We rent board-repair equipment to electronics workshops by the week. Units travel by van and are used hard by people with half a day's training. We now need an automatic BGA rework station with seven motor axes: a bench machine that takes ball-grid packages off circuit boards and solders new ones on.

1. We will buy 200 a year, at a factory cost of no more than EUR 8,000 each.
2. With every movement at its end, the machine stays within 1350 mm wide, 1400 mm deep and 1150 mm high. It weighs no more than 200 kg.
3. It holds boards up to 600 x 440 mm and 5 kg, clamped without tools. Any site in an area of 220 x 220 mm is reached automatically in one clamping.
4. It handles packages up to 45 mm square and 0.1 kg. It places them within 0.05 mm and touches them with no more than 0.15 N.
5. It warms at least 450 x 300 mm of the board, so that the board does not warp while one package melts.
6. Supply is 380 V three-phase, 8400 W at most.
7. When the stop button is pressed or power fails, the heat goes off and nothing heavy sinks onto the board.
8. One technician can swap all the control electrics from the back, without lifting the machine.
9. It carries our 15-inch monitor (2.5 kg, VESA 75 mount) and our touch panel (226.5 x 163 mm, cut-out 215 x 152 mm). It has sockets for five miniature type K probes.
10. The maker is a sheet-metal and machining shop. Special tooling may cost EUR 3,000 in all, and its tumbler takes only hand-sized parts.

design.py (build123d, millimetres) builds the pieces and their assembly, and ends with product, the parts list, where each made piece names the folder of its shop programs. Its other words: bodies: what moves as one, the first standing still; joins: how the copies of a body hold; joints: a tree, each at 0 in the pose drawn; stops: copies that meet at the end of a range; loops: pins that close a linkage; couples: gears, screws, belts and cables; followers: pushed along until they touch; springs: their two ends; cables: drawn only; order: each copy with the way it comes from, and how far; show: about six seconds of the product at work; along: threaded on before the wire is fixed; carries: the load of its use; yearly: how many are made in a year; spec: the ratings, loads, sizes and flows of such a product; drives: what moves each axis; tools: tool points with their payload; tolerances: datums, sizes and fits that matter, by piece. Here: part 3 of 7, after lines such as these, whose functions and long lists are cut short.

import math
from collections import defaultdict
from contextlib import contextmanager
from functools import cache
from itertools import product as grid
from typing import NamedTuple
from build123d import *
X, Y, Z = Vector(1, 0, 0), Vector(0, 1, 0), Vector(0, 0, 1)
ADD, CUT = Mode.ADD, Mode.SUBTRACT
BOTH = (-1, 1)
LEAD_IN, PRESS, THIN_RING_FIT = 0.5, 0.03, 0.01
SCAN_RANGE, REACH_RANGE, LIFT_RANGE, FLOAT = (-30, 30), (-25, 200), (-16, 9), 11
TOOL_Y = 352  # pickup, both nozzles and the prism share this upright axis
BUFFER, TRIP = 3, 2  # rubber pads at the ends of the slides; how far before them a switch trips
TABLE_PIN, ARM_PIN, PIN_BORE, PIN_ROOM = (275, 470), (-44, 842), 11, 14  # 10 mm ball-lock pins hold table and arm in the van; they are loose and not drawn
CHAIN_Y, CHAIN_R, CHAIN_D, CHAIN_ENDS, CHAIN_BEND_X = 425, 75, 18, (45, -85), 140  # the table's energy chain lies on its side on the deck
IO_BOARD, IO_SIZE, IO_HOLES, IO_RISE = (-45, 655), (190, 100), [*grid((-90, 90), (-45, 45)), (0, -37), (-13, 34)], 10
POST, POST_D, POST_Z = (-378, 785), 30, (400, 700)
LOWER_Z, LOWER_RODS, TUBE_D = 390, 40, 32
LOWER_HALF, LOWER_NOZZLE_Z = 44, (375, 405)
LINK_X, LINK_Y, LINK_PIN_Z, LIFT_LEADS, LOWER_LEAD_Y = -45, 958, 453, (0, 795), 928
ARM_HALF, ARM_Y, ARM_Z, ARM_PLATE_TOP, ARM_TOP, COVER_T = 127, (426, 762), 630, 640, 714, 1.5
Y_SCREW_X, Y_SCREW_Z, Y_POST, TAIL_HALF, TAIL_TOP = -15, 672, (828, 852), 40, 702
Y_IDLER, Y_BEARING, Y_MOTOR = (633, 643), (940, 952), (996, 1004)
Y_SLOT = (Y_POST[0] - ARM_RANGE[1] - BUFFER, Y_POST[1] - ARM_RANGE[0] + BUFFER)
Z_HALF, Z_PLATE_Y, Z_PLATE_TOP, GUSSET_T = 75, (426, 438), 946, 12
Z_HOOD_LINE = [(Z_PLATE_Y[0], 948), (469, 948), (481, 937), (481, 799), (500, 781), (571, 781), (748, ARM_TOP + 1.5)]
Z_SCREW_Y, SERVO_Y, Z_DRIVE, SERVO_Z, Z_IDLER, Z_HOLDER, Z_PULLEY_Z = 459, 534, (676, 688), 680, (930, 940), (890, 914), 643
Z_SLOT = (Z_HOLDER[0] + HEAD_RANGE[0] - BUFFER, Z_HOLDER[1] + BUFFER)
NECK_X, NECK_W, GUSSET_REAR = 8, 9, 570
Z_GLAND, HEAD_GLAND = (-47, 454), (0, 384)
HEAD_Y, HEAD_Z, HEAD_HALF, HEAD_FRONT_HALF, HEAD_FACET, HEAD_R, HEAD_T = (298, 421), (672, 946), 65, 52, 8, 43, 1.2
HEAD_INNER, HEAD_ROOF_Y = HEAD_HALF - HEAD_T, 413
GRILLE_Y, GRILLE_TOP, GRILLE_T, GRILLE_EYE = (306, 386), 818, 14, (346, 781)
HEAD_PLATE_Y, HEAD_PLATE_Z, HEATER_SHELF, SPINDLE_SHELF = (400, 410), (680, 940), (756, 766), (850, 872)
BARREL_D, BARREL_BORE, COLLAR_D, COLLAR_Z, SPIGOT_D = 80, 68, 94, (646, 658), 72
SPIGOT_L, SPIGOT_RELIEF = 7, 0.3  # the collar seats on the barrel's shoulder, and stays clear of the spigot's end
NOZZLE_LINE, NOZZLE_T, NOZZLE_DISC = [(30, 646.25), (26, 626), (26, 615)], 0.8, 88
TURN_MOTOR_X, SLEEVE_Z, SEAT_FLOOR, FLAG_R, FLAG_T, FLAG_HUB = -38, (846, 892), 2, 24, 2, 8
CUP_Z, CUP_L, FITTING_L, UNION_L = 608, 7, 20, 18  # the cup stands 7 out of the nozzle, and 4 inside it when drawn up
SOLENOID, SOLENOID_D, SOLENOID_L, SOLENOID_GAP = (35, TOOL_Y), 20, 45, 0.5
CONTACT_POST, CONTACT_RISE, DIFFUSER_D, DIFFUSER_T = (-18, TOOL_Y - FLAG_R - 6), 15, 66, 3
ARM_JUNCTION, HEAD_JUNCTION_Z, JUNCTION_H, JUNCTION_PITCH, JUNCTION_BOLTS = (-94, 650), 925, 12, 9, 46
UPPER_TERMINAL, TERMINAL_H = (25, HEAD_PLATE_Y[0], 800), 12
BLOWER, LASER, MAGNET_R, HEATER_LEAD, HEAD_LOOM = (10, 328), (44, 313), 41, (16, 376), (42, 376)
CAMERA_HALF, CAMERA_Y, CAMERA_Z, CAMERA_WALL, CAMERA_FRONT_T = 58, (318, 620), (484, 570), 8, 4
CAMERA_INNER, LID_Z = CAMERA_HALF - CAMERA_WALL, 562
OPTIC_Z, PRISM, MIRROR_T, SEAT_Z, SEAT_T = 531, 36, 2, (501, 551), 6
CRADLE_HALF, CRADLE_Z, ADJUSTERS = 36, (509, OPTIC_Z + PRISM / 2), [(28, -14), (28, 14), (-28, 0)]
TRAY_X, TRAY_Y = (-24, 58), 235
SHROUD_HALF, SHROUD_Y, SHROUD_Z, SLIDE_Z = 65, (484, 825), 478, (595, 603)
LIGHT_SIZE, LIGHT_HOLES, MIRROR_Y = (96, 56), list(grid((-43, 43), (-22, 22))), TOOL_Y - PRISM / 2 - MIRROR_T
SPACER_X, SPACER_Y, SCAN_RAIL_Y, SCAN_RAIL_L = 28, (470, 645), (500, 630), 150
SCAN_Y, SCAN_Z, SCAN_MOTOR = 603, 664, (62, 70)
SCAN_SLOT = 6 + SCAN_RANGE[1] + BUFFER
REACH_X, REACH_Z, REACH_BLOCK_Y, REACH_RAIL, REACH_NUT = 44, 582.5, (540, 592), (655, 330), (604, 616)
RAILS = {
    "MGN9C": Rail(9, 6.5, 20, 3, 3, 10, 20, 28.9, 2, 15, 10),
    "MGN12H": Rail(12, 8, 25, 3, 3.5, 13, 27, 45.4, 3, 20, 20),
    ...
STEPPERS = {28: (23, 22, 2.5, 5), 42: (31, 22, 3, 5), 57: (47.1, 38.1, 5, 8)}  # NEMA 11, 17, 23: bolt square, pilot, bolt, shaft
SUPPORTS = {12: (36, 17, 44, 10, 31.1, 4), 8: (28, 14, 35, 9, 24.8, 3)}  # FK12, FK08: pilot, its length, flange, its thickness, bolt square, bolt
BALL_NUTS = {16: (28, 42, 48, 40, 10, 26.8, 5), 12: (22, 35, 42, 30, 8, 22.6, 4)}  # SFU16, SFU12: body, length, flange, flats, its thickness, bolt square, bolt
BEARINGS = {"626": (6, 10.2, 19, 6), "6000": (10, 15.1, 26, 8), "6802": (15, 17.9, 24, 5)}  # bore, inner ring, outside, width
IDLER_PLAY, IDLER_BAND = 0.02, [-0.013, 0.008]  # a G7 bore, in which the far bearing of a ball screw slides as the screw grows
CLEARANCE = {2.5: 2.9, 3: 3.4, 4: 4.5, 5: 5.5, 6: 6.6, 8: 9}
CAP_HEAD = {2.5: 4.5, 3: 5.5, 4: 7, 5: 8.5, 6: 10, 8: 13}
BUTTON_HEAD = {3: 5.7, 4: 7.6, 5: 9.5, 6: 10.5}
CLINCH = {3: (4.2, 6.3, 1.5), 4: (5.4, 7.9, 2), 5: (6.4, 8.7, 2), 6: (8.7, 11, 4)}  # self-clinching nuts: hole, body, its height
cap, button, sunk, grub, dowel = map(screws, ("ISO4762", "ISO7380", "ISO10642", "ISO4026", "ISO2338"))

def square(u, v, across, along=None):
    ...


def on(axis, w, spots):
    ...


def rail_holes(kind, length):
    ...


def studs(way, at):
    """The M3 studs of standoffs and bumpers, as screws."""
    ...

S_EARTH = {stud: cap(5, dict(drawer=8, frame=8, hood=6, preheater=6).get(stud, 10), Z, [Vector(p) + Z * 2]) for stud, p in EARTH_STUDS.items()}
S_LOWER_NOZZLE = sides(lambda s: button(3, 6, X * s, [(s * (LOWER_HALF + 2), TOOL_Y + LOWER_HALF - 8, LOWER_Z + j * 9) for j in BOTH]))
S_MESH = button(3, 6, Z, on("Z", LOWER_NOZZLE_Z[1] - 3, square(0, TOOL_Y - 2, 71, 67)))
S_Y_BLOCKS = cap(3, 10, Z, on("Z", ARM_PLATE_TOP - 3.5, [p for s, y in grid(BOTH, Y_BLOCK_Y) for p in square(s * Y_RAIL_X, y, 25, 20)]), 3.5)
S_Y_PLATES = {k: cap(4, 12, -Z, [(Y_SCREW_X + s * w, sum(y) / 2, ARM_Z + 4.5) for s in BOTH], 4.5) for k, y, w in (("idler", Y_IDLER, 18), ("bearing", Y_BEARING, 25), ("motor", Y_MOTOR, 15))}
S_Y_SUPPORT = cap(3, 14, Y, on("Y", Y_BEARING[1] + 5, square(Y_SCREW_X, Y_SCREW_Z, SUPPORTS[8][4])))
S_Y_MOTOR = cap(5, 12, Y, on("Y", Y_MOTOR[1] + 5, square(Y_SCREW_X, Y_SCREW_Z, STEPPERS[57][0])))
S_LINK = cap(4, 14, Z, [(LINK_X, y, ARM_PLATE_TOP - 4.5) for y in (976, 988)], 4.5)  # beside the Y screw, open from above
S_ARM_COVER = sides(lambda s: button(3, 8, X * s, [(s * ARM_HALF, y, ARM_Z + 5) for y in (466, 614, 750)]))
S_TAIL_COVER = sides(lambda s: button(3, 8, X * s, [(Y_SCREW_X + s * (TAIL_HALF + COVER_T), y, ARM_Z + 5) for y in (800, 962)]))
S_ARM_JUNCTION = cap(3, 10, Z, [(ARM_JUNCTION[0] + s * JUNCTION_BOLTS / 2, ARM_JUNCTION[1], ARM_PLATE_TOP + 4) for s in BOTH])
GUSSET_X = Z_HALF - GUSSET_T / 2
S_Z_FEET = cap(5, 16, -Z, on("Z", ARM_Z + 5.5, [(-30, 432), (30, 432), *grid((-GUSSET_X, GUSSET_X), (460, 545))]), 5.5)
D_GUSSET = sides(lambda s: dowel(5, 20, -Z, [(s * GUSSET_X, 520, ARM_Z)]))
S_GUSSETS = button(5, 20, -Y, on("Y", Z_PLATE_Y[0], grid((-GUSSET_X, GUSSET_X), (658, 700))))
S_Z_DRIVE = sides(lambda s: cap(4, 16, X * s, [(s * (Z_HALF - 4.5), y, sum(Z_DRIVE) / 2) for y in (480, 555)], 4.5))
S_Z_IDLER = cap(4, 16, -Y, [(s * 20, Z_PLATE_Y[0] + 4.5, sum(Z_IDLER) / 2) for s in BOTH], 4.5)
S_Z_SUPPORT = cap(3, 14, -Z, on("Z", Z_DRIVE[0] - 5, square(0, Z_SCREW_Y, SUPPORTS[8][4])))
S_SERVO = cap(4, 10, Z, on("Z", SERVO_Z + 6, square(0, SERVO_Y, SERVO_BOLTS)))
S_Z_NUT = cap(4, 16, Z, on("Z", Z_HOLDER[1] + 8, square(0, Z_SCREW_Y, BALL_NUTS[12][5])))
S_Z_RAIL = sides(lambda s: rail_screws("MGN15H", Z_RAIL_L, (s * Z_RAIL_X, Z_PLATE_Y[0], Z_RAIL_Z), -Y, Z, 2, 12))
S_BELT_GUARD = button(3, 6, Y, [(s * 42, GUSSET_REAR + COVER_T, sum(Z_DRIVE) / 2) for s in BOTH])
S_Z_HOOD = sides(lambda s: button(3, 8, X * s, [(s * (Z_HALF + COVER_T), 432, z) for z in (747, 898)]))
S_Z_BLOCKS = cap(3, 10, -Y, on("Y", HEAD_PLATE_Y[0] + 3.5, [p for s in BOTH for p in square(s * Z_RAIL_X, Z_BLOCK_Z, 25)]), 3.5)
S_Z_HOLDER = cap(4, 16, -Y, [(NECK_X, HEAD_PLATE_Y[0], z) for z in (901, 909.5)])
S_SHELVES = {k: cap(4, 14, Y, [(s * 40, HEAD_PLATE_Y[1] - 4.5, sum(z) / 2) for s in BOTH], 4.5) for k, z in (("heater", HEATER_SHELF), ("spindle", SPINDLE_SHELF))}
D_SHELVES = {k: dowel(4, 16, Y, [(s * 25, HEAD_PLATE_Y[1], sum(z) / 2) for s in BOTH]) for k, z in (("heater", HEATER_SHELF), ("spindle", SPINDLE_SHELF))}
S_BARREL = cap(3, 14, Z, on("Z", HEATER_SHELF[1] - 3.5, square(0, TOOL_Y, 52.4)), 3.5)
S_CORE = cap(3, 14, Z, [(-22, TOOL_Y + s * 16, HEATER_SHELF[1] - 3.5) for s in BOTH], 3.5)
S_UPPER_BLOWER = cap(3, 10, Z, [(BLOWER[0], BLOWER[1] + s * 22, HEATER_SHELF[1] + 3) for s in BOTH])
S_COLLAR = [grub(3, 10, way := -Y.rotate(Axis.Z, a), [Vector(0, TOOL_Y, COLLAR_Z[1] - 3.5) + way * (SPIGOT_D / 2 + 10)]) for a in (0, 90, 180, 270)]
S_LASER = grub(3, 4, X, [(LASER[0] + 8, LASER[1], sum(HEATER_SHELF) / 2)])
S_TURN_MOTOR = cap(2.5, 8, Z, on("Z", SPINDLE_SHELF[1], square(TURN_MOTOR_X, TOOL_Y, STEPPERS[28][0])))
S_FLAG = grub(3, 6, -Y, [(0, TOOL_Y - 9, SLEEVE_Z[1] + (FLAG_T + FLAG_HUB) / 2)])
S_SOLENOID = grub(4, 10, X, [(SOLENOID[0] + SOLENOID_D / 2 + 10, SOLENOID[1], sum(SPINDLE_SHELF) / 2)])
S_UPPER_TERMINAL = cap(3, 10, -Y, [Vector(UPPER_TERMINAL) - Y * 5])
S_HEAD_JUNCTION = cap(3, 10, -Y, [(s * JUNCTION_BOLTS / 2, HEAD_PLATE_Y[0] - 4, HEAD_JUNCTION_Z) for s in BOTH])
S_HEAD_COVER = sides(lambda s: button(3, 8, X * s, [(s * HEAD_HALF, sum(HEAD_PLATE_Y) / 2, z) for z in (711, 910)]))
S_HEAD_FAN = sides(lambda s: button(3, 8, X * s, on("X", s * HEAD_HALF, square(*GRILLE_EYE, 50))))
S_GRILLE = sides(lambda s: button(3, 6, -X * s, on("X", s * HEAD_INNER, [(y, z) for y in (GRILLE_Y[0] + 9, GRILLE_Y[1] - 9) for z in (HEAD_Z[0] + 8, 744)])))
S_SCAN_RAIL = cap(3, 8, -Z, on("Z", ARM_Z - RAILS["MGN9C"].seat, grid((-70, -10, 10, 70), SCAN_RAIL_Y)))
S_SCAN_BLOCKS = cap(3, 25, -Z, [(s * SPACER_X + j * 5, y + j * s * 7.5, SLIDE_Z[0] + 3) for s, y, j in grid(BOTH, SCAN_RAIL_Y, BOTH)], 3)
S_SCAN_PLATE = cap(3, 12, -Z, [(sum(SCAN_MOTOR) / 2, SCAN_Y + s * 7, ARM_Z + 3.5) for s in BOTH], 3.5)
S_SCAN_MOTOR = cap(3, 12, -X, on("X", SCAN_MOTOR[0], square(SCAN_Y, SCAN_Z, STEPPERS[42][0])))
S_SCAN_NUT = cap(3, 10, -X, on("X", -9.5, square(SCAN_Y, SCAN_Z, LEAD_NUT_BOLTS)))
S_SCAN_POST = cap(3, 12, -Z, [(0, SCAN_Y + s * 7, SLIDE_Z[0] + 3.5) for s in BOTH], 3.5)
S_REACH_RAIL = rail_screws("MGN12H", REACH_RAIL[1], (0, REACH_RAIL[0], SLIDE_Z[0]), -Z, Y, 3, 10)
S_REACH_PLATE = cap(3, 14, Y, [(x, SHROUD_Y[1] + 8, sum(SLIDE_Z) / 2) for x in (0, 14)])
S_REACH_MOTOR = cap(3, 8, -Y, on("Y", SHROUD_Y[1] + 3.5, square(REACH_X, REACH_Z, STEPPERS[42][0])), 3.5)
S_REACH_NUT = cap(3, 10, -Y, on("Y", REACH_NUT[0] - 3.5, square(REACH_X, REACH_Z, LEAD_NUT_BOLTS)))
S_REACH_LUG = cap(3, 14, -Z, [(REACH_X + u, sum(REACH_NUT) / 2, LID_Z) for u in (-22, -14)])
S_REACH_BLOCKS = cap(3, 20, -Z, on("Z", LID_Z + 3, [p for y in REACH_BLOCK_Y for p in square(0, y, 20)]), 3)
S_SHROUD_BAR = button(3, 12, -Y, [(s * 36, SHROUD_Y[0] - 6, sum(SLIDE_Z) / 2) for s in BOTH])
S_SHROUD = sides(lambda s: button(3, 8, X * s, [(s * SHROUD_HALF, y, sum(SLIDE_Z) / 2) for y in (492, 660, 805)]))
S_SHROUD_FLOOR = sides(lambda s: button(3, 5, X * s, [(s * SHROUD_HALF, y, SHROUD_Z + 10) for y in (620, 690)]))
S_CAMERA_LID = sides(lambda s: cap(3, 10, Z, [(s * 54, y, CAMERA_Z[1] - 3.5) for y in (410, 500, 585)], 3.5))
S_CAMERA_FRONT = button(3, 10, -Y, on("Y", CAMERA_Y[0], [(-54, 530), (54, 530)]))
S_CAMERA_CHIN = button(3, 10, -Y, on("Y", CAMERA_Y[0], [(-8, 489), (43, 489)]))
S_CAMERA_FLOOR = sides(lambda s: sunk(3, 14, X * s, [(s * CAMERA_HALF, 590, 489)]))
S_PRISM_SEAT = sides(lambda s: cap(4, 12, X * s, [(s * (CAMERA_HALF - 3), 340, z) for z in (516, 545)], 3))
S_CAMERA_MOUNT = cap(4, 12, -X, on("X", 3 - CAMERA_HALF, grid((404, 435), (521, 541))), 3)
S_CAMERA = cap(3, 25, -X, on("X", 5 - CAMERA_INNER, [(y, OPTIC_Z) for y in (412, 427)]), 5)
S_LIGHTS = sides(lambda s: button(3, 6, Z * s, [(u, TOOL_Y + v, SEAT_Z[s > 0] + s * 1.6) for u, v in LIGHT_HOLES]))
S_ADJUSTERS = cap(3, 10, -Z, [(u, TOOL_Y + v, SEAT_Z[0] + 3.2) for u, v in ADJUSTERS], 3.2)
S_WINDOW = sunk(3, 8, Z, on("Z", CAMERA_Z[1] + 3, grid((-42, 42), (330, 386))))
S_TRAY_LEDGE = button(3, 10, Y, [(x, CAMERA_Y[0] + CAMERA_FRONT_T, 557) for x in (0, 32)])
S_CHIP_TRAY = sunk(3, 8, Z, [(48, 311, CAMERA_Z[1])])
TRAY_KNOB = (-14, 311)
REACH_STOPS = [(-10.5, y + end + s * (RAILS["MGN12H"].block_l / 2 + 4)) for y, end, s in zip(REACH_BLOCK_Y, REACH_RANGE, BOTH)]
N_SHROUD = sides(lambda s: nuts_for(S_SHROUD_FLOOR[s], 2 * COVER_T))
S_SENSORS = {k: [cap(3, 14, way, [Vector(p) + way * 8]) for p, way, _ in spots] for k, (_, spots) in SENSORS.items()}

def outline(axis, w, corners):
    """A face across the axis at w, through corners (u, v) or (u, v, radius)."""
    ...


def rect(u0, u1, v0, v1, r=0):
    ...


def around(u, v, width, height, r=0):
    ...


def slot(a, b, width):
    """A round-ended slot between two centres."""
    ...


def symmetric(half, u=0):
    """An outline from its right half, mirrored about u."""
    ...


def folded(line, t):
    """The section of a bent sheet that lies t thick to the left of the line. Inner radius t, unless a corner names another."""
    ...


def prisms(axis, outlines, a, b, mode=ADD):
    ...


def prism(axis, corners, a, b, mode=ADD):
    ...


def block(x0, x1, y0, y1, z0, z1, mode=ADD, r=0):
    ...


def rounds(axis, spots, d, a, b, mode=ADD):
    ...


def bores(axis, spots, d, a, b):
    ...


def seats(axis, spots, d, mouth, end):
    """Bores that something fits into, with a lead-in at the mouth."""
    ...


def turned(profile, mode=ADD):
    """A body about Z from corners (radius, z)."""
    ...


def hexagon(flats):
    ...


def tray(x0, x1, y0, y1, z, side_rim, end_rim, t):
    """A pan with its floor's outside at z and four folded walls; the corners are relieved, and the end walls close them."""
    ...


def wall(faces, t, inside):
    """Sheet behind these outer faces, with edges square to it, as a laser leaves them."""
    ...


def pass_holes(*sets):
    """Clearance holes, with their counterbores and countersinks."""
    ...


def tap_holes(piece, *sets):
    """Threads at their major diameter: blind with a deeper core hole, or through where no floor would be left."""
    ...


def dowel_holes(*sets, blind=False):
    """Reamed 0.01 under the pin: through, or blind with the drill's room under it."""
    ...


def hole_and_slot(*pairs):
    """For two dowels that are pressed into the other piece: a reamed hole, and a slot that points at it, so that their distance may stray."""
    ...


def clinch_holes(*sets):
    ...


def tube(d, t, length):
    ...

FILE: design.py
@cache
def make_lower_nozzle():
    """An open box that turns the hot air upward through the mesh."""
    low, top = LOWER_NOZZLE_Z
    with BuildPart() as nozzle:
        prism("Z", around(0, TOOL_Y, 2 * LOWER_HALF, 2 * LOWER_HALF, 2.5), low, top)
        prism("Z", around(0, TOOL_Y - 2, 80, 76, 4), top - 4, top, CUT)
        prism("Z", symmetric([(29, TOOL_Y - 38, 5), (29, TOOL_Y + 34, 5)]), low + 2, top, CUT)
        prism("Y", rect(-40, 40, low + 2, top - 4, 6), TOOL_Y - LOWER_HALF, TOOL_Y - LOWER_HALF + 0.6, CUT)
        bores("Y", [(0, LOWER_Z - 1)], 20, TOOL_Y + 30, TOOL_Y + LOWER_HALF)
        bores("X", [(TOOL_Y + v, top - 2.5) for v in (-33, -27)], 2, 39, LOWER_HALF)
        tap_holes(nozzle, S_LOWER_NOZZLE, S_MESH)
    return nozzle.part


@cache
def make_nozzle_mesh():
    top = LOWER_NOZZLE_Z[1] - 3
    with BuildPart() as mesh:
        prism("Z", around(0, TOOL_Y - 2, 79.4, 75.4, 4), top - 1, top)
        bores("Z", [(4.6 * (i - 5.5), TOOL_Y - 2 + 4.6 * (j - 7)) for i, j in grid(range(12), range(15))], 3.2, top - 1, top)
        pass_holes(S_MESH)
    return mesh.part


# ---------------------------------------------------------------- arm

ARM_LOOM, CAMERA_LOOM = (-98, 678), (-52, 662)  # gland in the cover's rear wall; hole down to the camera


@cache
def make_arm_plate():
    """Its tail carries the arm's own screw and motor."""
    half, (front, rear), left, right = ARM_HALF - COVER_T, ARM_Y, Y_SCREW_X - TAIL_HALF, Y_SCREW_X + TAIL_HALF
    with BuildPart() as plate:
        prism("Z", [(-half, front), (half, front), (half, rear), (right, rear, 9), (right, Y_MOTOR[1] + 4), (left, Y_MOTOR[1] + 4), (left, rear, 9), (-half, rear)], ARM_Z, ARM_PLATE_TOP)
        prisms("Z", [rect(Y_SCREW_X - 19, Y_SCREW_X + 19, *Y_SLOT, 4), rect(-SCAN_SLOT, SCAN_SLOT, SCAN_Y - 14, SCAN_Y + 14, 4)], ARM_Z, ARM_PLATE_TOP, CUT)
        bores("Z", [CAMERA_LOOM], 18, ARM_Z, ARM_PLATE_TOP)
        bores("Z", [ARM_PIN], PIN_BORE, ARM_Z, ARM_PLATE_TOP)
        pass_holes(S_Y_BLOCKS, S_Y_PLATES, S_LINK, S_Z_FEET, S_SCAN_PLATE)
        dowel_holes(D_GUSSET)
        tap_holes(plate, S_ARM_COVER, S_TAIL_COVER, S_SCAN_RAIL, S_ARM_JUNCTION, S_EARTH["arm"], S_SENSORS["arm"], S_SENSORS["scan"])
    return plate.part


def standing_plate(y, half, top):
    prism("Y", symmetric([(half, ARM_PLATE_TOP), (half, Y_SCREW_Z + top, 3)], Y_SCREW_X), *y)


@cache
def make_y_bearing_plate():
    with BuildPart() as plate:
        standing_plate(Y_BEARING, 31, 22)
        seats("Y", [(Y_SCREW_X, Y_SCREW_Z)], SUPPORTS[8][0] + 0.04, *Y_BEARING[::-1])
        tap_holes(plate, S_Y_SUPPORT, S_Y_PLATES["bearing"])
    return plate.part


@cache
def make_y_motor_plate():
    """NEMA 23 face."""
    with BuildPart() as plate:
        standing_plate(Y_MOTOR, 31, 28.5)
        seats("Y", [(Y_SCREW_X, Y_SCREW_Z)], STEPPERS[57][1] + 0.1, *Y_MOTOR[::-1])
        tap_holes(plate, S_Y_MOTOR, S_Y_PLATES["motor"])
    return plate.part


@cache
def make_y_idler_plate():
    """A 626 bearing floats in its greased bore."""
    with BuildPart() as plate:
        standing_plate(Y_IDLER, 24, 16)
        seats("Y", [(Y_SCREW_X, Y_SCREW_Z)], BEARINGS["626"][2] + IDLER_PLAY, *Y_IDLER[::-1])
        tap_holes(plate, S_Y_PLATES["idler"])
    return plate.part


@cache
def make_drag_link():
    """Takes the lower heater along with the arm, at any height of the lift. Its crank stays 30 clear of the rail deck."""
    x, low = (LINK_X - 6, LINK_X + 6), LINK_PIN_Z + LIFT_RANGE[0] - 12
    with BuildPart() as link:
        prism("X", [(LINK_Y - 14, low, 6), (LINK_Y + 12, low, 6), (LINK_Y + 12, 480, 20), (LINK_Y + 37, 560, 20), (LINK_Y + 37, ARM_Z), (LINK_Y + 12, ARM_Z), (LINK_Y + 12, 575, 20), (LINK_Y - 14, 495, 20)], *x)
        prism("X", slot((LINK_Y, LINK_PIN_Z + LIFT_RANGE[0] - 1), (LINK_Y, LINK_PIN_Z + LIFT_RANGE[1] + 1), 10.06), *x, CUT)
        tap_holes(link, S_LINK)
    return link.part


@cache
def make_arm_cover():
    front, rear = ARM_Y
    with BuildPart() as cover:
        tray(-ARM_HALF, ARM_HALF, front, rear, ARM_TOP, ARM_Z, ARM_PLATE_TOP, COVER_T)
        prism("Z", rect(-Z_HALF - 0.3, Z_HALF + 0.3, front - 9, 740, 3), ARM_Z, ARM_TOP, CUT)
        prism("Y", rect(Y_SCREW_X - TAIL_HALF + 2, Y_SCREW_X + TAIL_HALF - 2, ARM_Z, TAIL_TOP - 4, 3), rear - COVER_T, rear, CUT)
        bores("Y", [ARM_LOOM], 32.5, rear - COVER_T, rear)
        pass_holes(S_ARM_COVER)
    return cover.part


@cache
def make_tail_cover():
    half = TAIL_HALF + COVER_T
    with BuildPart() as cover:
        prism("Y", folded([(Y_SCREW_X + half, ARM_Z), (Y_SCREW_X + half, TAIL_TOP), (Y_SCREW_X - half, TAIL_TOP), (Y_SCREW_X - half, ARM_Z)], COVER_T), ARM_Y[1] + 10, Y_MOTOR[1])
        pass_holes(S_TAIL_COVER)
    return cover.part


# ---------------------------------------------------------------- Z column


@cache
def make_z_plate():
    with BuildPart() as plate:
        prism("Y", rect(-Z_HALF, Z_HALF, ARM_PLATE_TOP, Z_PLATE_TOP), *Z_PLATE_Y)
        prism("Y", rect(NECK_X - NECK_W / 2 - 1, NECK_X + NECK_W / 2 + 1, *Z_SLOT, 2.7), *Z_PLATE_Y, CUT)  # too narrow for a finger
        pass_holes(S_GUSSETS, S_Z_IDLER)
        tap_holes(plate, S_Z_RAIL, S_Z_HOOD, S_Z_FEET._replace(at=S_Z_FEET.at[:2]), S_SENSORS["head"])
    return plate.part


def gusset(s):
    front = Z_PLATE_Y[1]
    with BuildPart() as plate:
        prism("X", [(front, ARM_PLATE_TOP), (GUSSET_REAR, ARM_PLATE_TOP), (GUSSET_REAR, 700, 10), (476, 780, 10), (front, 780)], s * (Z_HALF - GUSSET_T), s * Z_HALF)
        bores("X", [(490, 718)], 28, -Z_HALF, Z_HALF)
        pass_holes(S_Z_DRIVE[s])
        dowel_holes(D_GUSSET[s], blind=True)
        tap_holes(plate, [t._replace(at=[p for p in t.at if p.X == s * GUSSET_X]) for t in (S_GUSSETS, S_Z_FEET)])
    return plate.part


@cache
def make_left_gusset():
    return gusset(-1)


@cache
def make_right_gusset():
    return gusset(1)


@cache
def make_z_drive_plate():
    """Holds the screw's fixed bearing and the servo (pilot 50, bolts on 70) a belt apart."""
    half = Z_HALF - GUSSET_T
    with BuildPart() as plate:
        block(-half, half, Z_PLATE_Y[1], GUSSET_REAR, *Z_DRIVE)
        prism("Z", around(0, SERVO_Y, 62, 63.5, 4), SERVO_Z, Z_DRIVE[1], CUT)
        seats("Z", [(0, SERVO_Y)], 51.6, SERVO_Z, Z_DRIVE[0])
        seats("Z", [(0, Z_SCREW_Y)], SUPPORTS[8][0] + 0.04, *Z_DRIVE)
        tap_holes(plate, S_Z_SUPPORT, S_SERVO, S_Z_DRIVE, S_BELT_GUARD)
    return plate.part


@cache
def make_belt_guard():
    """Shuts the Z belt in from behind."""
    with BuildPart() as guard:
        prism("Y", rect(-Z_HALF + 1, Z_HALF - 1, ARM_PLATE_TOP + 1, Z_DRIVE[1], 2), GUSSET_REAR, GUSSET_REAR + COVER_T)
        pass_holes(S_BELT_GUARD)
    return guard.part


@cache
def make_z_idler_plate():
    """A 626 bearing floats in its greased bore."""
    with BuildPart() as plate:
        prism("Z", symmetric([(26, Z_PLATE_Y[1]), (26, Z_SCREW_Y + 15, 8)]), *Z_IDLER)
        seats("Z", [(0, Z_SCREW_Y)], BEARINGS["626"][2] + IDLER_PLAY, *Z_IDLER)
        tap_holes(plate, S_Z_IDLER)
    return plate.part


@cache
def make_z_nut_holder():
    """Reaches through the Z plate to the head."""
    left, right, front, step, rear = NECK_X - NECK_W / 2, NECK_X + NECK_W / 2, HEAD_PLATE_Y[1], Z_PLATE_Y[1] + 3, Z_SCREW_Y + 17
    with BuildPart() as holder:
        prism("Z", [(left, front), (right, front), (right, step, 4.2), (17, step), (17, rear, 3), (-17, rear, 3), (-17, step), (left, step, 4.2)], *Z_HOLDER)
        seats("Z", [(0, Z_SCREW_Y)], BALL_NUTS[12][0] + 0.04, *Z_HOLDER[::-1])
        tap_holes(holder, S_Z_NUT, S_Z_HOLDER)
    return holder.part


@cache
def make_z_hood():
    """The stepped back of the Z housing."""
    with BuildPart() as hood:
        prism("X", folded(Z_HOOD_LINE[::-1], COVER_T), -Z_HALF, Z_HALF)
        bores("Z", [Z_GLAND], 20.5, Z_PLATE_TOP, Z_PLATE_TOP + 3)
    return hood.part


@cache
def make_z_hood_side():
    with BuildPart() as side:
        prism("X", [*folded(Z_HOOD_LINE[::-1], COVER_T)[:len(Z_HOOD_LINE)], (Z_PLATE_Y[0], ARM_TOP), (Z_HOOD_LINE[-1][0], ARM_TOP)], Z_HALF, Z_HALF + COVER_T)
        pass_holes(S_Z_HOOD[1])
    return side.part


# ---------------------------------------------------------------- head


@cache
def make_head_plate():
    """Also the head's rear wall."""
    with BuildPart() as plate:
        prism("Y", rect(-HEAD_INNER, HEAD_INNER, *HEAD_PLATE_Z), *HEAD_PLATE_Y)
        pass_holes(S_Z_BLOCKS, S_Z_HOLDER, S_SHELVES)
        hole_and_slot(D_SHELVES)
        tap_holes(plate, S_HEAD_COVER, S_HEAD_JUNCTION, S_UPPER_TERMINAL)
    return plate.part


@cache
def make_heater_shelf():
    """The upper heater hangs from it."""
    with BuildPart() as shelf:
        prism("Z", symmetric([(HEAD_FRONT_HALF, HEAD_Y[0] + 4, 4), (HEAD_FRONT_HALF, HEAD_PLATE_Y[0])]), *HEATER_SHELF)
        for spot, d in (((0, TOOL_Y), 4.6), (BLOWER, 16), (LASER, 8.1), (HEATER_LEAD, 7)):
            bores("Z", [spot], d, *HEATER_SHELF)
        pass_holes(S_BARREL, S_CORE)
        dowel_holes(D_SHELVES["heater"], blind=True)
        tap_holes(shelf, S_SHELVES["heater"], S_UPPER_BLOWER, S_LASER, S_EARTH["head"])
    return shelf.part

@cache
def make_spindle_shelf():
    """One seat for both bearings of the pickup, one for the solenoid, and a NEMA 11 face."""
    (low, top), seat = SPINDLE_SHELF, BEARINGS["6802"][2]
    with BuildPart() as shelf:
        prism("Z", symmetric([(55, TOOL_Y - 36, 4), (55, HEAD_PLATE_Y[0])]), low, top)
        prism("Z", rect(-70, TURN_MOTOR_X + 16, TOOL_Y - 16, TOOL_Y + 16, 5), low, top - 4, CUT)
        seats("Z", [(TURN_MOTOR_X, TOOL_Y)], STEPPERS[28][1] + 0.5, top - 4, top)  # play to tension the belt
        bores("Z", [(0, TOOL_Y)], seat - 3, low, top)
        seats("Z", [(0, TOOL_Y)], seat - THIN_RING_FIT, top, low + SEAT_FLOOR)
        bores("Z", [SOLENOID], SOLENOID_D + 0.1, low, top)
        seats("Z", [SOLENOID], SOLENOID_D + 3.2, top, top - 2)
        bores("Z", [HEAD_LOOM], 18, low, top)
        pass_holes(S_TURN_MOTOR)
        dowel_holes(D_SHELVES["spindle"], blind=True)
        tap_holes(shelf, S_SHELVES["spindle"], S_SENSORS["turn"], S_SOLENOID, studs(Z, [(*CONTACT_POST, top)]))
    return shelf.part


@cache
def make_heater_barrel():
    """Drawn about the tool axis, like the collar and the nozzle."""
    end, shoulder, top = COLLAR_Z[1] - SPIGOT_L, COLLAR_Z[1], HEATER_SHELF[0]
    with BuildPart() as barrel:
        turned([(27, end), (SPIGOT_D / 2 - LEAD_IN, end), (SPIGOT_D / 2 - 0.03, end + LEAD_IN), (SPIGOT_D / 2 - 0.03, shoulder), (BARREL_D / 2, shoulder), (BARREL_D / 2, top), (BARREL_BORE / 2, top), (BARREL_BORE / 2, CORE_Z), (DIFFUSER_D / 2, CORE_Z), (DIFFUSER_D / 2, shoulder + 4), (27, shoulder + 4)])
        tap_holes(barrel, S_BARREL._replace(at=[p - Y * TOOL_Y for p in S_BARREL.at]))
    return barrel.part


MAGNETS = square(0, 0, round(MAGNET_R * math.sqrt(2), 1))
NOZZLE_SEAT = COLLAR_Z[0] + 1.4
MAGNET_STEP = 1.5


@cache
def make_nozzle_collar():
    low, top = COLLAR_Z
    floor = top - SPIGOT_L - SPIGOT_RELIEF
    with BuildPart() as collar:
        turned([(28, NOZZLE_SEAT), (NOZZLE_DISC / 2 + 0.2, NOZZLE_SEAT), (NOZZLE_DISC / 2 + 0.2, low), (COLLAR_D / 2 - 0.5, low), (COLLAR_D / 2, low + 0.5), (COLLAR_D / 2, top), (SPIGOT_D / 2 + 0.5, top), (SPIGOT_D / 2, top - 0.5), (SPIGOT_D / 2, floor), (28, floor)])
        bores("Z", MAGNETS, 4.8, NOZZLE_SEAT, top)
        bores("Z", MAGNETS, 6.2, NOZZLE_SEAT + MAGNET_STEP, top)  # the barrel's shoulder shuts the stepped magnets in
        tap_holes(collar, [s._replace(at=[s.at[0] - Y * TOOL_Y]) for s in S_COLLAR])
    return collar.part


@cache
def make_nozzle_disc():
    """Magnetic stainless steel; the collar's magnets hold it."""
    with BuildPart() as disc:
        rounds("Z", [(0, 0)], NOZZLE_DISC, NOZZLE_SEAT - 1, NOZZLE_SEAT)
        prism("Z", around(0, 0, 50, 50, 12), NOZZLE_SEAT - 1, NOZZLE_SEAT, CUT)
    return disc.part


@cache
def make_nozzle_wall():
    """One of the four sides of the upper nozzle."""
    (wide, top), (narrow, knee), (_, low) = NOZZLE_LINE
    with BuildPart() as side:
        prism("Y", folded(NOZZLE_LINE[::-1], NOZZLE_T), -wide, wide)
        prism("X", symmetric([(narrow - NOZZLE_T - 0.05, low), (narrow - NOZZLE_T - 0.05, knee), (wide - NOZZLE_T + 0.15, top + 1)]), 0, wide, Mode.INTERSECT)
    return side.part


@cache
def make_diffuser():
    """Pressed into the barrel. Evens out the hot air, and carries the bush that guides the pickup close to its cup."""
    with BuildPart() as plate:
        Cylinder((DIFFUSER_D + 0.03) / 2, DIFFUSER_T, align=(Align.CENTER, Align.CENTER, Align.MIN))
        for r, count in ((9.5, 7), (17, 13), (24.5, 19)):
            with PolarLocations(r, count, 190):
                Hole(2.25)
        Hole(7.99 / 2)
    return plate.part


@cache
def make_spindle_sleeve():
    """Turns in two 6802 bearings. The spline nut is a slip fit, so that it swells neither the thin wall nor the bearings."""
    top, bore, step = SLEEVE_Z[1] - SLEEVE_Z[0], 12.03 / 2, SPINDLE_SHELF[1] - SLEEVE_Z[0]
    tight, sliding = ((BEARINGS["6802"][0] + fit) / 2 for fit in (THIN_RING_FIT, -0.02))
    with BuildPart() as sleeve:
        turned([(3.5, 0), (8.8, 0), (8.8, 4 + SEAT_FLOOR), (tight, 4 + SEAT_FLOOR), (tight, step), (sliding, step + 0.5), (sliding, top - 0.5), (7, top), (bore, top), (bore, 4), (3.5, 4)])
    return sleeve.part


@cache
def make_contact_flag():
    """Rests on the sleeve."""
    with BuildPart() as flag:
        turned([(3.02, 0), (FLAG_R, 0), (FLAG_R, FLAG_T), (9, FLAG_T), (9, FLAG_HUB), (3.02, FLAG_HUB)])
        tap_holes(flag, S_FLAG._replace(at=[S_FLAG.at[0] - Vector(0, TOOL_Y, SLEEVE_Z[1])]))
    return flag.part


SPRING_D, SPRING_WIRE, SPRING_COILS, SPRING_L, SPRING_FREE = 7.3, 0.45, 30, 21, 36


@cache
def make_float_spring():
    """0.037 N/mm, guided by the spline shaft: the part bears 6 g at first touch, and 10 g when the switch trips."""
    return tube(SPRING_D, SPRING_WIRE, SPRING_L)


PICKUP_Z = (CUP_Z + CUP_L, SLEEVE_Z[0] - FLOAT - FITTING_L / 2)
UNION_Z = SLEEVE_Z[1] + FLAG_HUB


@cache
def make_pickup_tube():
    return tube(4, 0.5, PICKUP_Z[1] - PICKUP_Z[0])


@cache
def make_head_front():
    """Front and top of the head cover."""
    with BuildPart() as front:
        prism("X", folded([(HEAD_ROOF_Y, HEAD_Z[1]), (HEAD_Y[0], HEAD_Z[1], HEAD_R - HEAD_T), (HEAD_Y[0], HEAD_Z[0])], HEAD_T), -HEAD_FRONT_HALF, HEAD_FRONT_HALF)
        bores("Z", [HEAD_GLAND], 20.5, HEAD_Z[1] - HEAD_T, HEAD_Z[1])
    return front.part


def head_corner(s):
    """The facet between front and side: a strip rolled about a slanted axis, so that it fades out into the top."""
    (low, top), r = HEAD_Z, HEAD_R - 3
    lean = Vector(s * (HEAD_HALF - HEAD_FRONT_HALF), HEAD_FACET).normalized()
    inward, start = Vector(-s * lean.Y, s * lean.X), Vector(s * HEAD_FRONT_HALF, HEAD_Y[0]) - lean * 40
    at = lambda depth, z: start + inward * depth + Z * z
    arc = r * (1 - math.sqrt(0.5))
    path = [Edge.make_line(at(0, low), at(0, top - r)), Edge.make_three_point_arc(at(0, top - r), at(arc, top - arc), at(r, top)), Edge.make_line(at(r, top), at(130, top))]
    band = Solid.extrude(outline("Z", low - 1, rect(s * (HEAD_FRONT_HALF + 0.7), s * HEAD_INNER, HEAD_Y[0] - 9, HEAD_ROOF_Y)), Z * (top - low + 2))
    with BuildPart() as strip:
        wall([f for edge in path for f in Face.extrude(edge, lean * 160).intersect(band).faces()], HEAD_T, (0, HEAD_Y[1], low))
    return strip.part


@cache
def make_left_head_corner():
    return head_corner(-1)


@cache
def make_right_head_corner():
    return head_corner(1)


def chevrons(y, z, rows, width):
    return [slot((y + s * 2.5, z - 9.5 * k), (y + s * 28, z - 9.5 * k - 15), width) for k, s in grid(range(rows), BOTH)]


@cache
def make_head_side():
    """The right one; the left one is the same."""
    x = (HEAD_INNER, HEAD_HALF)
    with BuildPart() as side:
        prism("X", [(HEAD_Y[0] + HEAD_FACET - 0.7, HEAD_Z[0]), (HEAD_Y[1], HEAD_Z[0]), (HEAD_Y[1], HEAD_Z[1]), (HEAD_Y[0] + HEAD_FACET - 0.7, HEAD_Z[1], HEAD_R)], *x)
        prisms("X", chevrons(341, 923, 7, 2), *x, CUT)
        bores("X", [GRILLE_EYE], 57, *x)
        prism("X", around(GRILLE_EYE[0], 712, 50, 46, 6), *x, CUT)
        pass_holes(S_HEAD_COVER[1], S_HEAD_FAN[1], S_GRILLE[1])
    return side.part


@cache
def make_head_grille():
    """The right one; the left one is the same, turned round."""
    (front, rear), (eye_y, eye_z), low, face = GRILLE_Y, GRILLE_EYE, HEAD_Z[0], HEAD_HALF + GRILLE_T
    room = [(25, low + 3, 4), (25, low + 14, 4), (36, low + 14, 4), (36, 738, 4), (25, 738, 4), (25, 750, 4), (36, 750, 4), (36, GRILLE_TOP - 3, 5)]
    with BuildSketch(Plane.YZ.offset(face)) as rings:
        for r, quarter in grid((7, 13, 19, 25, 31), range(4)):
            bridge = math.degrees(math.asin(2.4 / r))
            SlotArc(Edge.make_circle(r, Plane((eye_y, eye_z)), 90 * quarter + bridge, 90 * (quarter + 1) - bridge), 3)
    with BuildPart() as grille:
        prism("X", rect(front, rear, low, GRILLE_TOP, 6), HEAD_HALF, face)
        fillet(grille.faces().sort_by(Axis.X)[-1].edges(), 3)
        prism("X", symmetric(room, eye_y), HEAD_HALF, face - 2.5, CUT)
        extrude(rings.sketch, amount=-3, mode=CUT)
        prisms("X", chevrons(eye_y, 741, 5, 2.4), face - 2.5, face, CUT)
        tap_holes(grille, S_GRILLE[1])
    return grille.part


# ---------------------------------------------------------------- camera


@cache
def make_scan_motor_plate():
    """NEMA 17 face."""
    with BuildPart() as plate:
        prism("X", symmetric([(21, ARM_PLATE_TOP), (21, SCAN_Z + 21, 3)], SCAN_Y), *SCAN_MOTOR)
        seats("X", [(SCAN_Y, SCAN_Z)], STEPPERS[42][1] + 0.1, *SCAN_MOTOR[::-1])
        pass_holes(S_SCAN_MOTOR)
        tap_holes(plate, S_SCAN_PLATE)
    return plate.part


@cache
def make_scan_nut_post():
    with BuildPart() as post:
        prism("X", symmetric([(12, SLIDE_Z[1]), (12, SCAN_Z + 12, 3)], SCAN_Y), -6, 6)
        bores("X", [(SCAN_Y, SCAN_Z)], 10.3, -6, 6)
        tap_holes(post, S_SCAN_NUT, S_SCAN_POST)
    return post.part


@cache
def make_scan_spacer():
    """The right one; the left one is the same."""
    with BuildPart() as spacer:
        block(SPACER_X - 11, SPACER_X + 11, *SPACER_Y, SLIDE_Z[1], ARM_Z - RAILS["MGN9C"].total)
        bores("Z", [p for y in SCAN_RAIL_Y for p in square(SPACER_X, y, 10, 15)], CLEARANCE[3], SLIDE_Z[1], ARM_Z)
    return spacer.part


@cache
def make_slide_plate():
    """Hangs from the scan blocks and carries the camera's rail."""
    half = SHROUD_HALF - COVER_T
    with BuildPart() as plate:
        block(-half, half, *SHROUD_Y, *SLIDE_Z)
        prism("Z", rect(-54, -30, 725, 795, 9), *SLIDE_Z, CUT)  # for the camera's leads
        pass_holes(S_SCAN_BLOCKS, S_SCAN_POST)
        tap_holes(plate, S_REACH_RAIL, S_REACH_PLATE, S_SHROUD_BAR, S_SHROUD, S_SENSORS["reach"], studs(-Z, on("Z", SLIDE_Z[0], REACH_STOPS)))
    return plate.part


@cache
def make_reach_motor_plate():
    """NEMA 17 face."""
    y = (SHROUD_Y[1], SHROUD_Y[1] + 8)
    with BuildPart() as plate:
        prism("Y", rect(-8, REACH_X + 21.5, REACH_Z - 21.5, SLIDE_Z[1] + 0.5, 3), *y)
        seats("Y", [(REACH_X, REACH_Z)], STEPPERS[42][1] + 0.1, *y[::-1])
        pass_holes(S_REACH_PLATE, S_REACH_MOTOR)
    return plate.part


@cache
def make_shroud_bar():
    with BuildPart() as bar:
        prism("Y", rect(-SHROUD_HALF, SHROUD_HALF, 586, SLIDE_Z[1]), SHROUD_Y[0] - 6, SHROUD_Y[0])
        pass_holes(S_SHROUD_BAR)
    return bar.part


@cache
def make_shroud_side():
    """The right one; the left one is the same."""
    front, rear = SHROUD_Y
    with BuildPart() as side:
        prism("X", [(front, SLIDE_Z[1]), (front, 586), (front + 10, 586, 3), (512, 568, 3), (512, SHROUD_Z), (rear, SHROUD_Z), (rear, SLIDE_Z[1])], SHROUD_HALF - COVER_T, SHROUD_HALF)
        pass_holes(S_SHROUD[1], S_SHROUD_FLOOR[1])
    return side.part


@cache
def make_shroud_floor():
    half = SHROUD_HALF - COVER_T
    with BuildPart() as floor:
        prism("Y", folded([(-half, SHROUD_Z + 16), (-half, SHROUD_Z), (half, SHROUD_Z), (half, SHROUD_Z + 16)], COVER_T), 512, SHROUD_Y[1])
        clinch_holes(N_SHROUD)
    return floor.part


@cache
def make_camera_hanger():
    with BuildPart() as hanger:
        block(-16, 16, REACH_BLOCK_Y[0] - 18, REACH_BLOCK_Y[1] + 18, CAMERA_Z[1], SLIDE_Z[0] - RAILS["MGN12H"].total)
        pass_holes(S_REACH_BLOCKS._replace(sink=0))
    return hanger.part


@cache
def make_reach_nut_lug():
    with BuildPart() as lug:
        prism("Y", rect(REACH_X - 27, REACH_X + 12, CAMERA_Z[1], SLIDE_Z[0] - 1), *REACH_NUT)
        bores("Y", [(REACH_X, REACH_Z)], 10.3, *REACH_NUT)
        tap_holes(lug, S_REACH_NUT, S_REACH_LUG)
    return lug.part


CAMERA_BODY_Y, WINDOW = (CAMERA_Y[0] + CAMERA_FRONT_T, CAMERA_Y[1]), (0, TOOL_Y + 5, 64, 54)


@cache
def make_camera_lid():
    with BuildPart() as lid:
        block(-CAMERA_HALF, CAMERA_HALF, *CAMERA_BODY_Y, LID_Z, CAMERA_Z[1])
        prism("Z", around(*WINDOW, 4), LID_Z, CAMERA_Z[1], CUT)
        prism("Z", around(*WINDOW[:2], WINDOW[2] + 7, WINDOW[3] + 7, 4), CAMERA_Z[1] - 2.4, CAMERA_Z[1], CUT)
        pass_holes(S_CAMERA_LID, S_REACH_BLOCKS, S_REACH_LUG)
        tap_holes(lid, S_WINDOW)
    return lid.part


@cache
def make_window_frame():
    with BuildPart() as frame:
        prism("Z", rect(-48, 48, CAMERA_BODY_Y[0], 394, 2), CAMERA_Z[1], CAMERA_Z[1] + 3)
        prism("Z", around(*WINDOW, 4), CAMERA_Z[1], CAMERA_Z[1] + 3, CUT)
        pass_holes(S_WINDOW)
    return frame.part


def camera_side(s):
    with BuildPart() as side:
        prism("X", rect(*CAMERA_BODY_Y, CAMERA_Z[0], LID_Z), s * CAMERA_INNER, s * CAMERA_HALF)
        pass_holes(S_PRISM_SEAT[s], S_CAMERA_FLOOR[s], [S_CAMERA_MOUNT] if s < 0 else [])
        tap_holes(side, S_CAMERA_LID[s], S_CAMERA_FRONT._replace(at=[S_CAMERA_FRONT.at[s > 0]]))
    return side.part


@cache
def make_left_camera_side():
    return camera_side(-1)


@cache
def make_right_camera_side():
    return camera_side(1)


@cache
def make_camera_front():
    with BuildPart() as front:
        prism("Y", rect(-CAMERA_HALF, CAMERA_HALF, *CAMERA_Z), CAMERA_Y[0], CAMERA_BODY_Y[0])
        pass_holes(S_CAMERA_FRONT, S_CAMERA_CHIN, S_TRAY_LEDGE)
    return front.part


@cache
def make_camera_floor():
    """The prism looks down at the board through it."""
    with BuildPart() as floor:
        block(-CAMERA_INNER, CAMERA_INNER, *CAMERA_BODY_Y, CAMERA_Z[0], CAMERA_Z[0] + 10)
        prism("Z", around(0, TOOL_Y + 6, 72, 46, 6), CAMERA_Z[0], CAMERA_Z[0] + 10, CUT)
        prism("Z", rect(-42, 42, 395, 575, 8), CAMERA_Z[0] + 3, CAMERA_Z[0] + 10, CUT)
        tap_holes(floor, S_CAMERA_CHIN, S_CAMERA_FLOOR)
    return floor.part


@cache
def make_prism_seat():
    """A trough between the camera's sides. It carries both lights, and the cradle on three screws."""
    reach, floor = LIGHT_SIZE[1] / 2 + 1, SEAT_Z[0] + SEAT_T
    with BuildPart() as seat:
        block(-CAMERA_INNER, CAMERA_INNER, TOOL_Y - reach, TOOL_Y + reach, *SEAT_Z)
        block(-CRADLE_HALF - 1, CRADLE_HALF + 1, TOOL_Y - reach, TOOL_Y + reach, floor, SEAT_Z[1], CUT)
        prism("Z", around(0, TOOL_Y, PRISM, PRISM, 6), SEAT_Z[0], floor, CUT)
        pass_holes(S_ADJUSTERS)
        tap_holes(seat, S_PRISM_SEAT, S_LIGHTS)
    return seat.part


@cache
def make_prism_cradle():
    """The prism turns the board's image straight into the camera, and the part's by way of the mirror in front of it.
    Both stand on its floor and against its front wall. Three screws, turned from below against disc springs, tilt the line of sight onto the head's travel."""
    half, floor, (low, top) = PRISM / 2 + 0.05, OPTIC_Z - PRISM / 2, CRADLE_Z
    with BuildPart() as cradle:
        block(-CRADLE_HALF, CRADLE_HALF, MIRROR_Y - 6, TOOL_Y + 26, low, top)
        block(-half, half, MIRROR_Y + 6, TOOL_Y + 26, floor, top, CUT)
        block(-23.5, 23.5, MIRROR_Y, MIRROR_Y + 13, floor, top, CUT, r=6)
        prism("Z", around(0, TOOL_Y, PRISM - 4, PRISM - 4, 6), low, floor, CUT)
        tap_holes(cradle, S_ADJUSTERS)
    return cradle.part


@cache
def make_camera_mount():
    with BuildPart() as mount:
        block(-CAMERA_INNER, -25, 395, 445, 513, 549)
        pass_holes(S_CAMERA)
        tap_holes(mount, S_CAMERA_MOUNT)
    return mount.part


@cache
def make_tray_ledge():
    with BuildPart() as ledge:
        front, top = CAMERA_Y[0], CAMERA_Z[1] - 3
        prism("X", [(front, top), (front, top - 14), (front - 13, top - 14), (front - 22, top - 5), (front - 22, top)], TRAY_X[0], TRAY_X[1] - 2)
        tap_holes(ledge, S_TRAY_LEDGE, S_CHIP_TRAY, cap(3, 8, Z, [(*TRAY_KNOB, CAMERA_Z[1])]))
    return ledge.part


@cache
def make_chip_tray():
    """Brings a new part under the pickup, and takes the old one."""
    with BuildPart() as plate:
        block(*TRAY_X, TRAY_Y, CAMERA_Y[0], CAMERA_Z[1] - 3, CAMERA_Z[1], r=2)
        bores("Z", [TRAY_KNOB], CLEARANCE[3], *CAMERA_Z)
        pass_holes(S_CHIP_TRAY)
    return plate.part


# ---------------------------------------------------------------- circuit boards

LIGHT_WINDOW, LIGHT_PLUG = 34, (30, 21)
KEY_HOLES = [(-u, v) for u, v in ADJUSTERS]  # the lower board lies face down; a key reaches the prism's screws through it
IO_OUTPUTS = ["chip light", "board light", "laser", "solenoid", "upper blower", "brake", "lower blower", "fan", "valve", "pump"]
IO_PORTS = {"supply": (-74, 40), "PLC": (0, 0), "table": (-44, 42), "lift": (-22, 42), "arm": (18, 42), "safety": (66, 42), **{name: (17 * (k - 4.5), -42) for k, name in enumerate(IO_OUTPUTS)}}


@cache
def make_light_board():
    """Twelve white LEDs beside the prism's face."""
    with BuildPart() as board:
        prism("Z", around(0, 0, *LIGHT_SIZE), 0, 1.6)
        prism("Z", around(0, 0, LIGHT_WINDOW, LIGHT_WINDOW, 2), 0, 1.6, CUT)
        bores("Z", LIGHT_HOLES + KEY_HOLES, 3.2, 0, 1.6)
    return board.part


@cache
def make_io_board():
    """Feeds the proximity switches, gathers them for the PLC, and switches or dims the ten 24 V loads."""
    with BuildPart() as board:
        prism("Z", around(0, 0, *IO_SIZE), 0, 1.6)
        bores("Z", IO_HOLES, 3.2, 0, 1.6)
    return board.part


# ---------------------------------------------------------------- bought parts, each about its own origin

O = [(0, 0)]


@cache
def make_screw(kind, d, length):
    r, tip = d / 2, 0.12 * d
    shank = [(0, -length), (r - tip, -length), (r, tip - length)]
    if kind == "ISO4762":
        head, top = [(r, 0), (CAP_HEAD[d] / 2, 0), (CAP_HEAD[d] / 2, 0.9 * d), (0.45 * CAP_HEAD[d], d)], d
    elif kind == "ISO7380":
        head, top = [(r, 0), (BUTTON_HEAD[d] / 2, 0), (BUTTON_HEAD[d] / 2, 0.08 * d), (0.45 * BUTTON_HEAD[d], 0.22 * d), (0.4 * d, 0.55 * d)], 0.55 * d
    else:
        head, top = [(r, -0.62 * d), (1.12 * d, 0)] if kind == "ISO10642" else [(r, 0)], 0
    with BuildPart() as screw:
        turned([*shank, *head, (0, top)])
        prism("Z", hexagon(d * dict(ISO4762=0.8, ISO4026=0.5).get(kind, 0.6)), top - 0.45 * d, top, CUT)
    return screw.part


@cache
def make_ring(outside, bore, height):
    """Washers, spacers, collars, bearing rings, sleeves; a bore of 0 gives a pin."""
    with BuildPart() as ring:
        turned(rect(bore / 2, outside / 2, 0, height))
    return ring.part


@cache
def make_nut(flats, d, height):
    with BuildPart() as nut:
        prism("Z", hexagon(flats), 0, height)
        bores("Z", O, d, 0, height)
    return nut.part


@cache
def make_turned(*profile):
    with BuildPart() as part:
        turned(list(profile))
    return part.part


@cache
def make_pane(length, width, t, r=0, holes=()):
    """Glass and fibre board, bought cut to size."""
    with BuildPart() as pane:
        prism("Z", around(0, 0, length, width, r), 0, t)
        if holes:
            bores("Z", holes, 5, 0, t)
    return pane.part


def make_dowel(d, length):
    return make_turned((0, 0), (0.4 * d, 0), (d / 2, d / 10), (d / 2, length - d / 10), (0.4 * d, length), (0, length))


def make_buffer(d=8, t=BUFFER):
    return make_turned((0, 0), (0, -t), (round(0.42 * d, 2), -t), (d / 2, 0))


def make_clinch_nut(d):
    hole, body, height = CLINCH[d]
    return make_turned((d / 2, -0.9), (hole / 2, -0.9), (hole / 2, 0), (body / 2, 0), (body / 2, height), (d / 2, height))


def make_bumper():
    return make_turned((0, -6), (1.5, -6), (1.5, 0), (4, 0), (4, 8), (0, 8))


def make_brass_stud():
    return make_turned((0, -40), (2.5, -40), (3, -39.5), (3, 0), (0, 0))


def make_grommet(hole, t):
    return make_turned((hole / 2 - 2.5, -1.5), (hole / 2 + 2, -1.5), (hole / 2 + 2, 0), (hole / 2, 0), (hole / 2, t), (hole / 2 + 0.7, t), (hole / 2, t + 2), (hole / 2 - 2.5, t + 2))


def make_tube_bush():
    return make_turned((2.2, -1.5), (6.5, -1.5), (6.5, 0), (5.1, 0), (5.1, 4), (2.2, 4))


def make_post_cap():
    inside = POST_D / 2 - 2.9
    return make_turned((4, 3), (POST_D / 2 - 1, 3), (POST_D / 2, 0), (inside, 0), (inside, -10), (inside - 2, -10), (inside - 2, 0), (4, 0))


@cache
def make_junction(rows):
    """A socket block for 24 V and signals only; each lead has its own keyed plug."""
    half = JUNCTION_BOLTS / 2
    with BuildPart() as junction:
        block(-half - 5, half + 5, -JUNCTION_PITCH * rows / 2 - 1, JUNCTION_PITCH * rows / 2 + 1, 0, JUNCTION_H, r=1)
        prisms("Z", [around(*junction_socket(k, rows), 7.5, 7.5) for k in range(4 * rows)], JUNCTION_H - 2, JUNCTION_H, CUT)
        bores("Z", [(s * half, 0) for s in BOTH], 6, 4, JUNCTION_H)
        bores("Z", [(s * half, 0) for s in BOTH], CLEARANCE[3], 0, 4)
    return junction.part


def junction_socket(k, rows):
    return JUNCTION_PITCH * (k % 4 - 1.5), JUNCTION_PITCH * (k // 4 - (rows - 1) / 2)


@cache
def make_heater_terminal():
    """A two-pole ceramic block for a heater's live and neutral, 13 mm apart, with its screw between them."""
    with BuildPart() as terminal:
        block(-11, 11, -9, 9, 0, TERMINAL_H, r=1)
        bores("Y", [(s * 6.5, 6) for s in BOTH], 4, -9, 9)
        bores("Z", O, 6, 5, TERMINAL_H)
        bores("Z", O, CLEARANCE[3], 0, 5)
    return terminal.part


@cache
def make_earth_clamp():
    """A stainless band round the air tube, with a lug for the earth lead."""
    # The screw that draws the band tight is not drawn
    with BuildPart() as clamp:
        rounds("Z", O, TUBE_D + 1.6, 0, 9)
        block(TUBE_D / 2 - 1, TUBE_D / 2 + 8, -4, 4, 0, 9)
        bores("Z", O, TUBE_D, 0, 9)
    return clamp.part


@cache
def make_chain_end():
    """The bracket at an end of the energy chain, with a cheek on either side of it."""
    half = CHAIN_D / 2
    with BuildPart() as end:
        block(-15, 15, -21, 21, 0, 2, r=3)
        prisms("Z", [rect(-15, 15, s * (half + 0.5), s * (half + 2.5)) for s in BOTH], 2, CHAIN_D)
        bores("Z", [(0, s * 16) for s in BOTH], CLEARANCE[3], 0, 2)
    return end.part


SOLENOID_STROKE = FLOAT + SOLENOID_GAP


def make_solenoid():
    """A tubular push solenoid; its flange is at z = 0."""
    r, low = SOLENOID_D / 2, -SOLENOID_L
    return make_turned((0, low), (r, low), (r, -2), (r + 1.5, -2), (r + 1.5, 0), (2.05, 0), (2.05, -2), (3.55, -2), (3.55, low + 2), (0, low + 2))


def make_plunger():
    """Its button lifts the contact flag by the rim, however the pickup is turned."""
    low, shoulder, top = 2 - SOLENOID_L, -2 - SOLENOID_STROKE, SLEEVE_Z[1] - SPINDLE_SHELF[1] - SOLENOID_GAP
    return make_turned((0, low), (3.5, low), (3.5, shoulder), (2, shoulder), (2, top - 2), (14, top - 2), (14, top), (0, top))


def make_tray_knob():
    return make_turned((0, -8), (1.5, -8), (1.5, 0), (7, 0), (7, 3), (6, 4), (0, 4))


def make_foot_pad():
    return make_turned((0, 0), (33, 0), (39.5, 5), (39.5, 13), (37, 16), (14, 26), (9, 26), (9, 10), (0, 10))


@cache
def make_foot_stud():
    with BuildPart() as stud:
        turned([(0, 10), (9, 10), (9, 27), (8, 27), (8, 90), (0, 90)])
        prism("Z", hexagon(22), 27, 36)
    return stud.part


@cache
def make_standoff(length):
    with BuildPart() as post:
        prism("Z", hexagon(5.5), 0, length)
        rounds("Z", O, 3, -6, 0)
        bores("Z", O, 3, length - 6.5, length)
    return post.part


def rail_section(kind, play=0):
    rail = RAILS[kind]
    half, top = rail.width / 2 + play, rail.height + play
    waist = 0.68 * rail.height
    return symmetric([(half, 0), (half, waist - 1.1), (half - 0.9, waist), (half, waist + 1.1), (half, top)])


@cache
def make_rail(kind, length):
    """Along X, on its seat. The 20 mm rail is tapped from the back."""
    rail, holes = RAILS[kind], [(h, 0) for h in rail_holes(kind, length)]
    with BuildPart() as bar:
        prism("X", rail_section(kind), -length / 2, length / 2)
        if rail.seat:
            bores("Z", holes, 3.5, 0, rail.height)
            bores("Z", holes, 6, rail.seat, rail.height)
        else:
            bores("Z", holes, rail.bolt, 0, 10)
    return bar.part
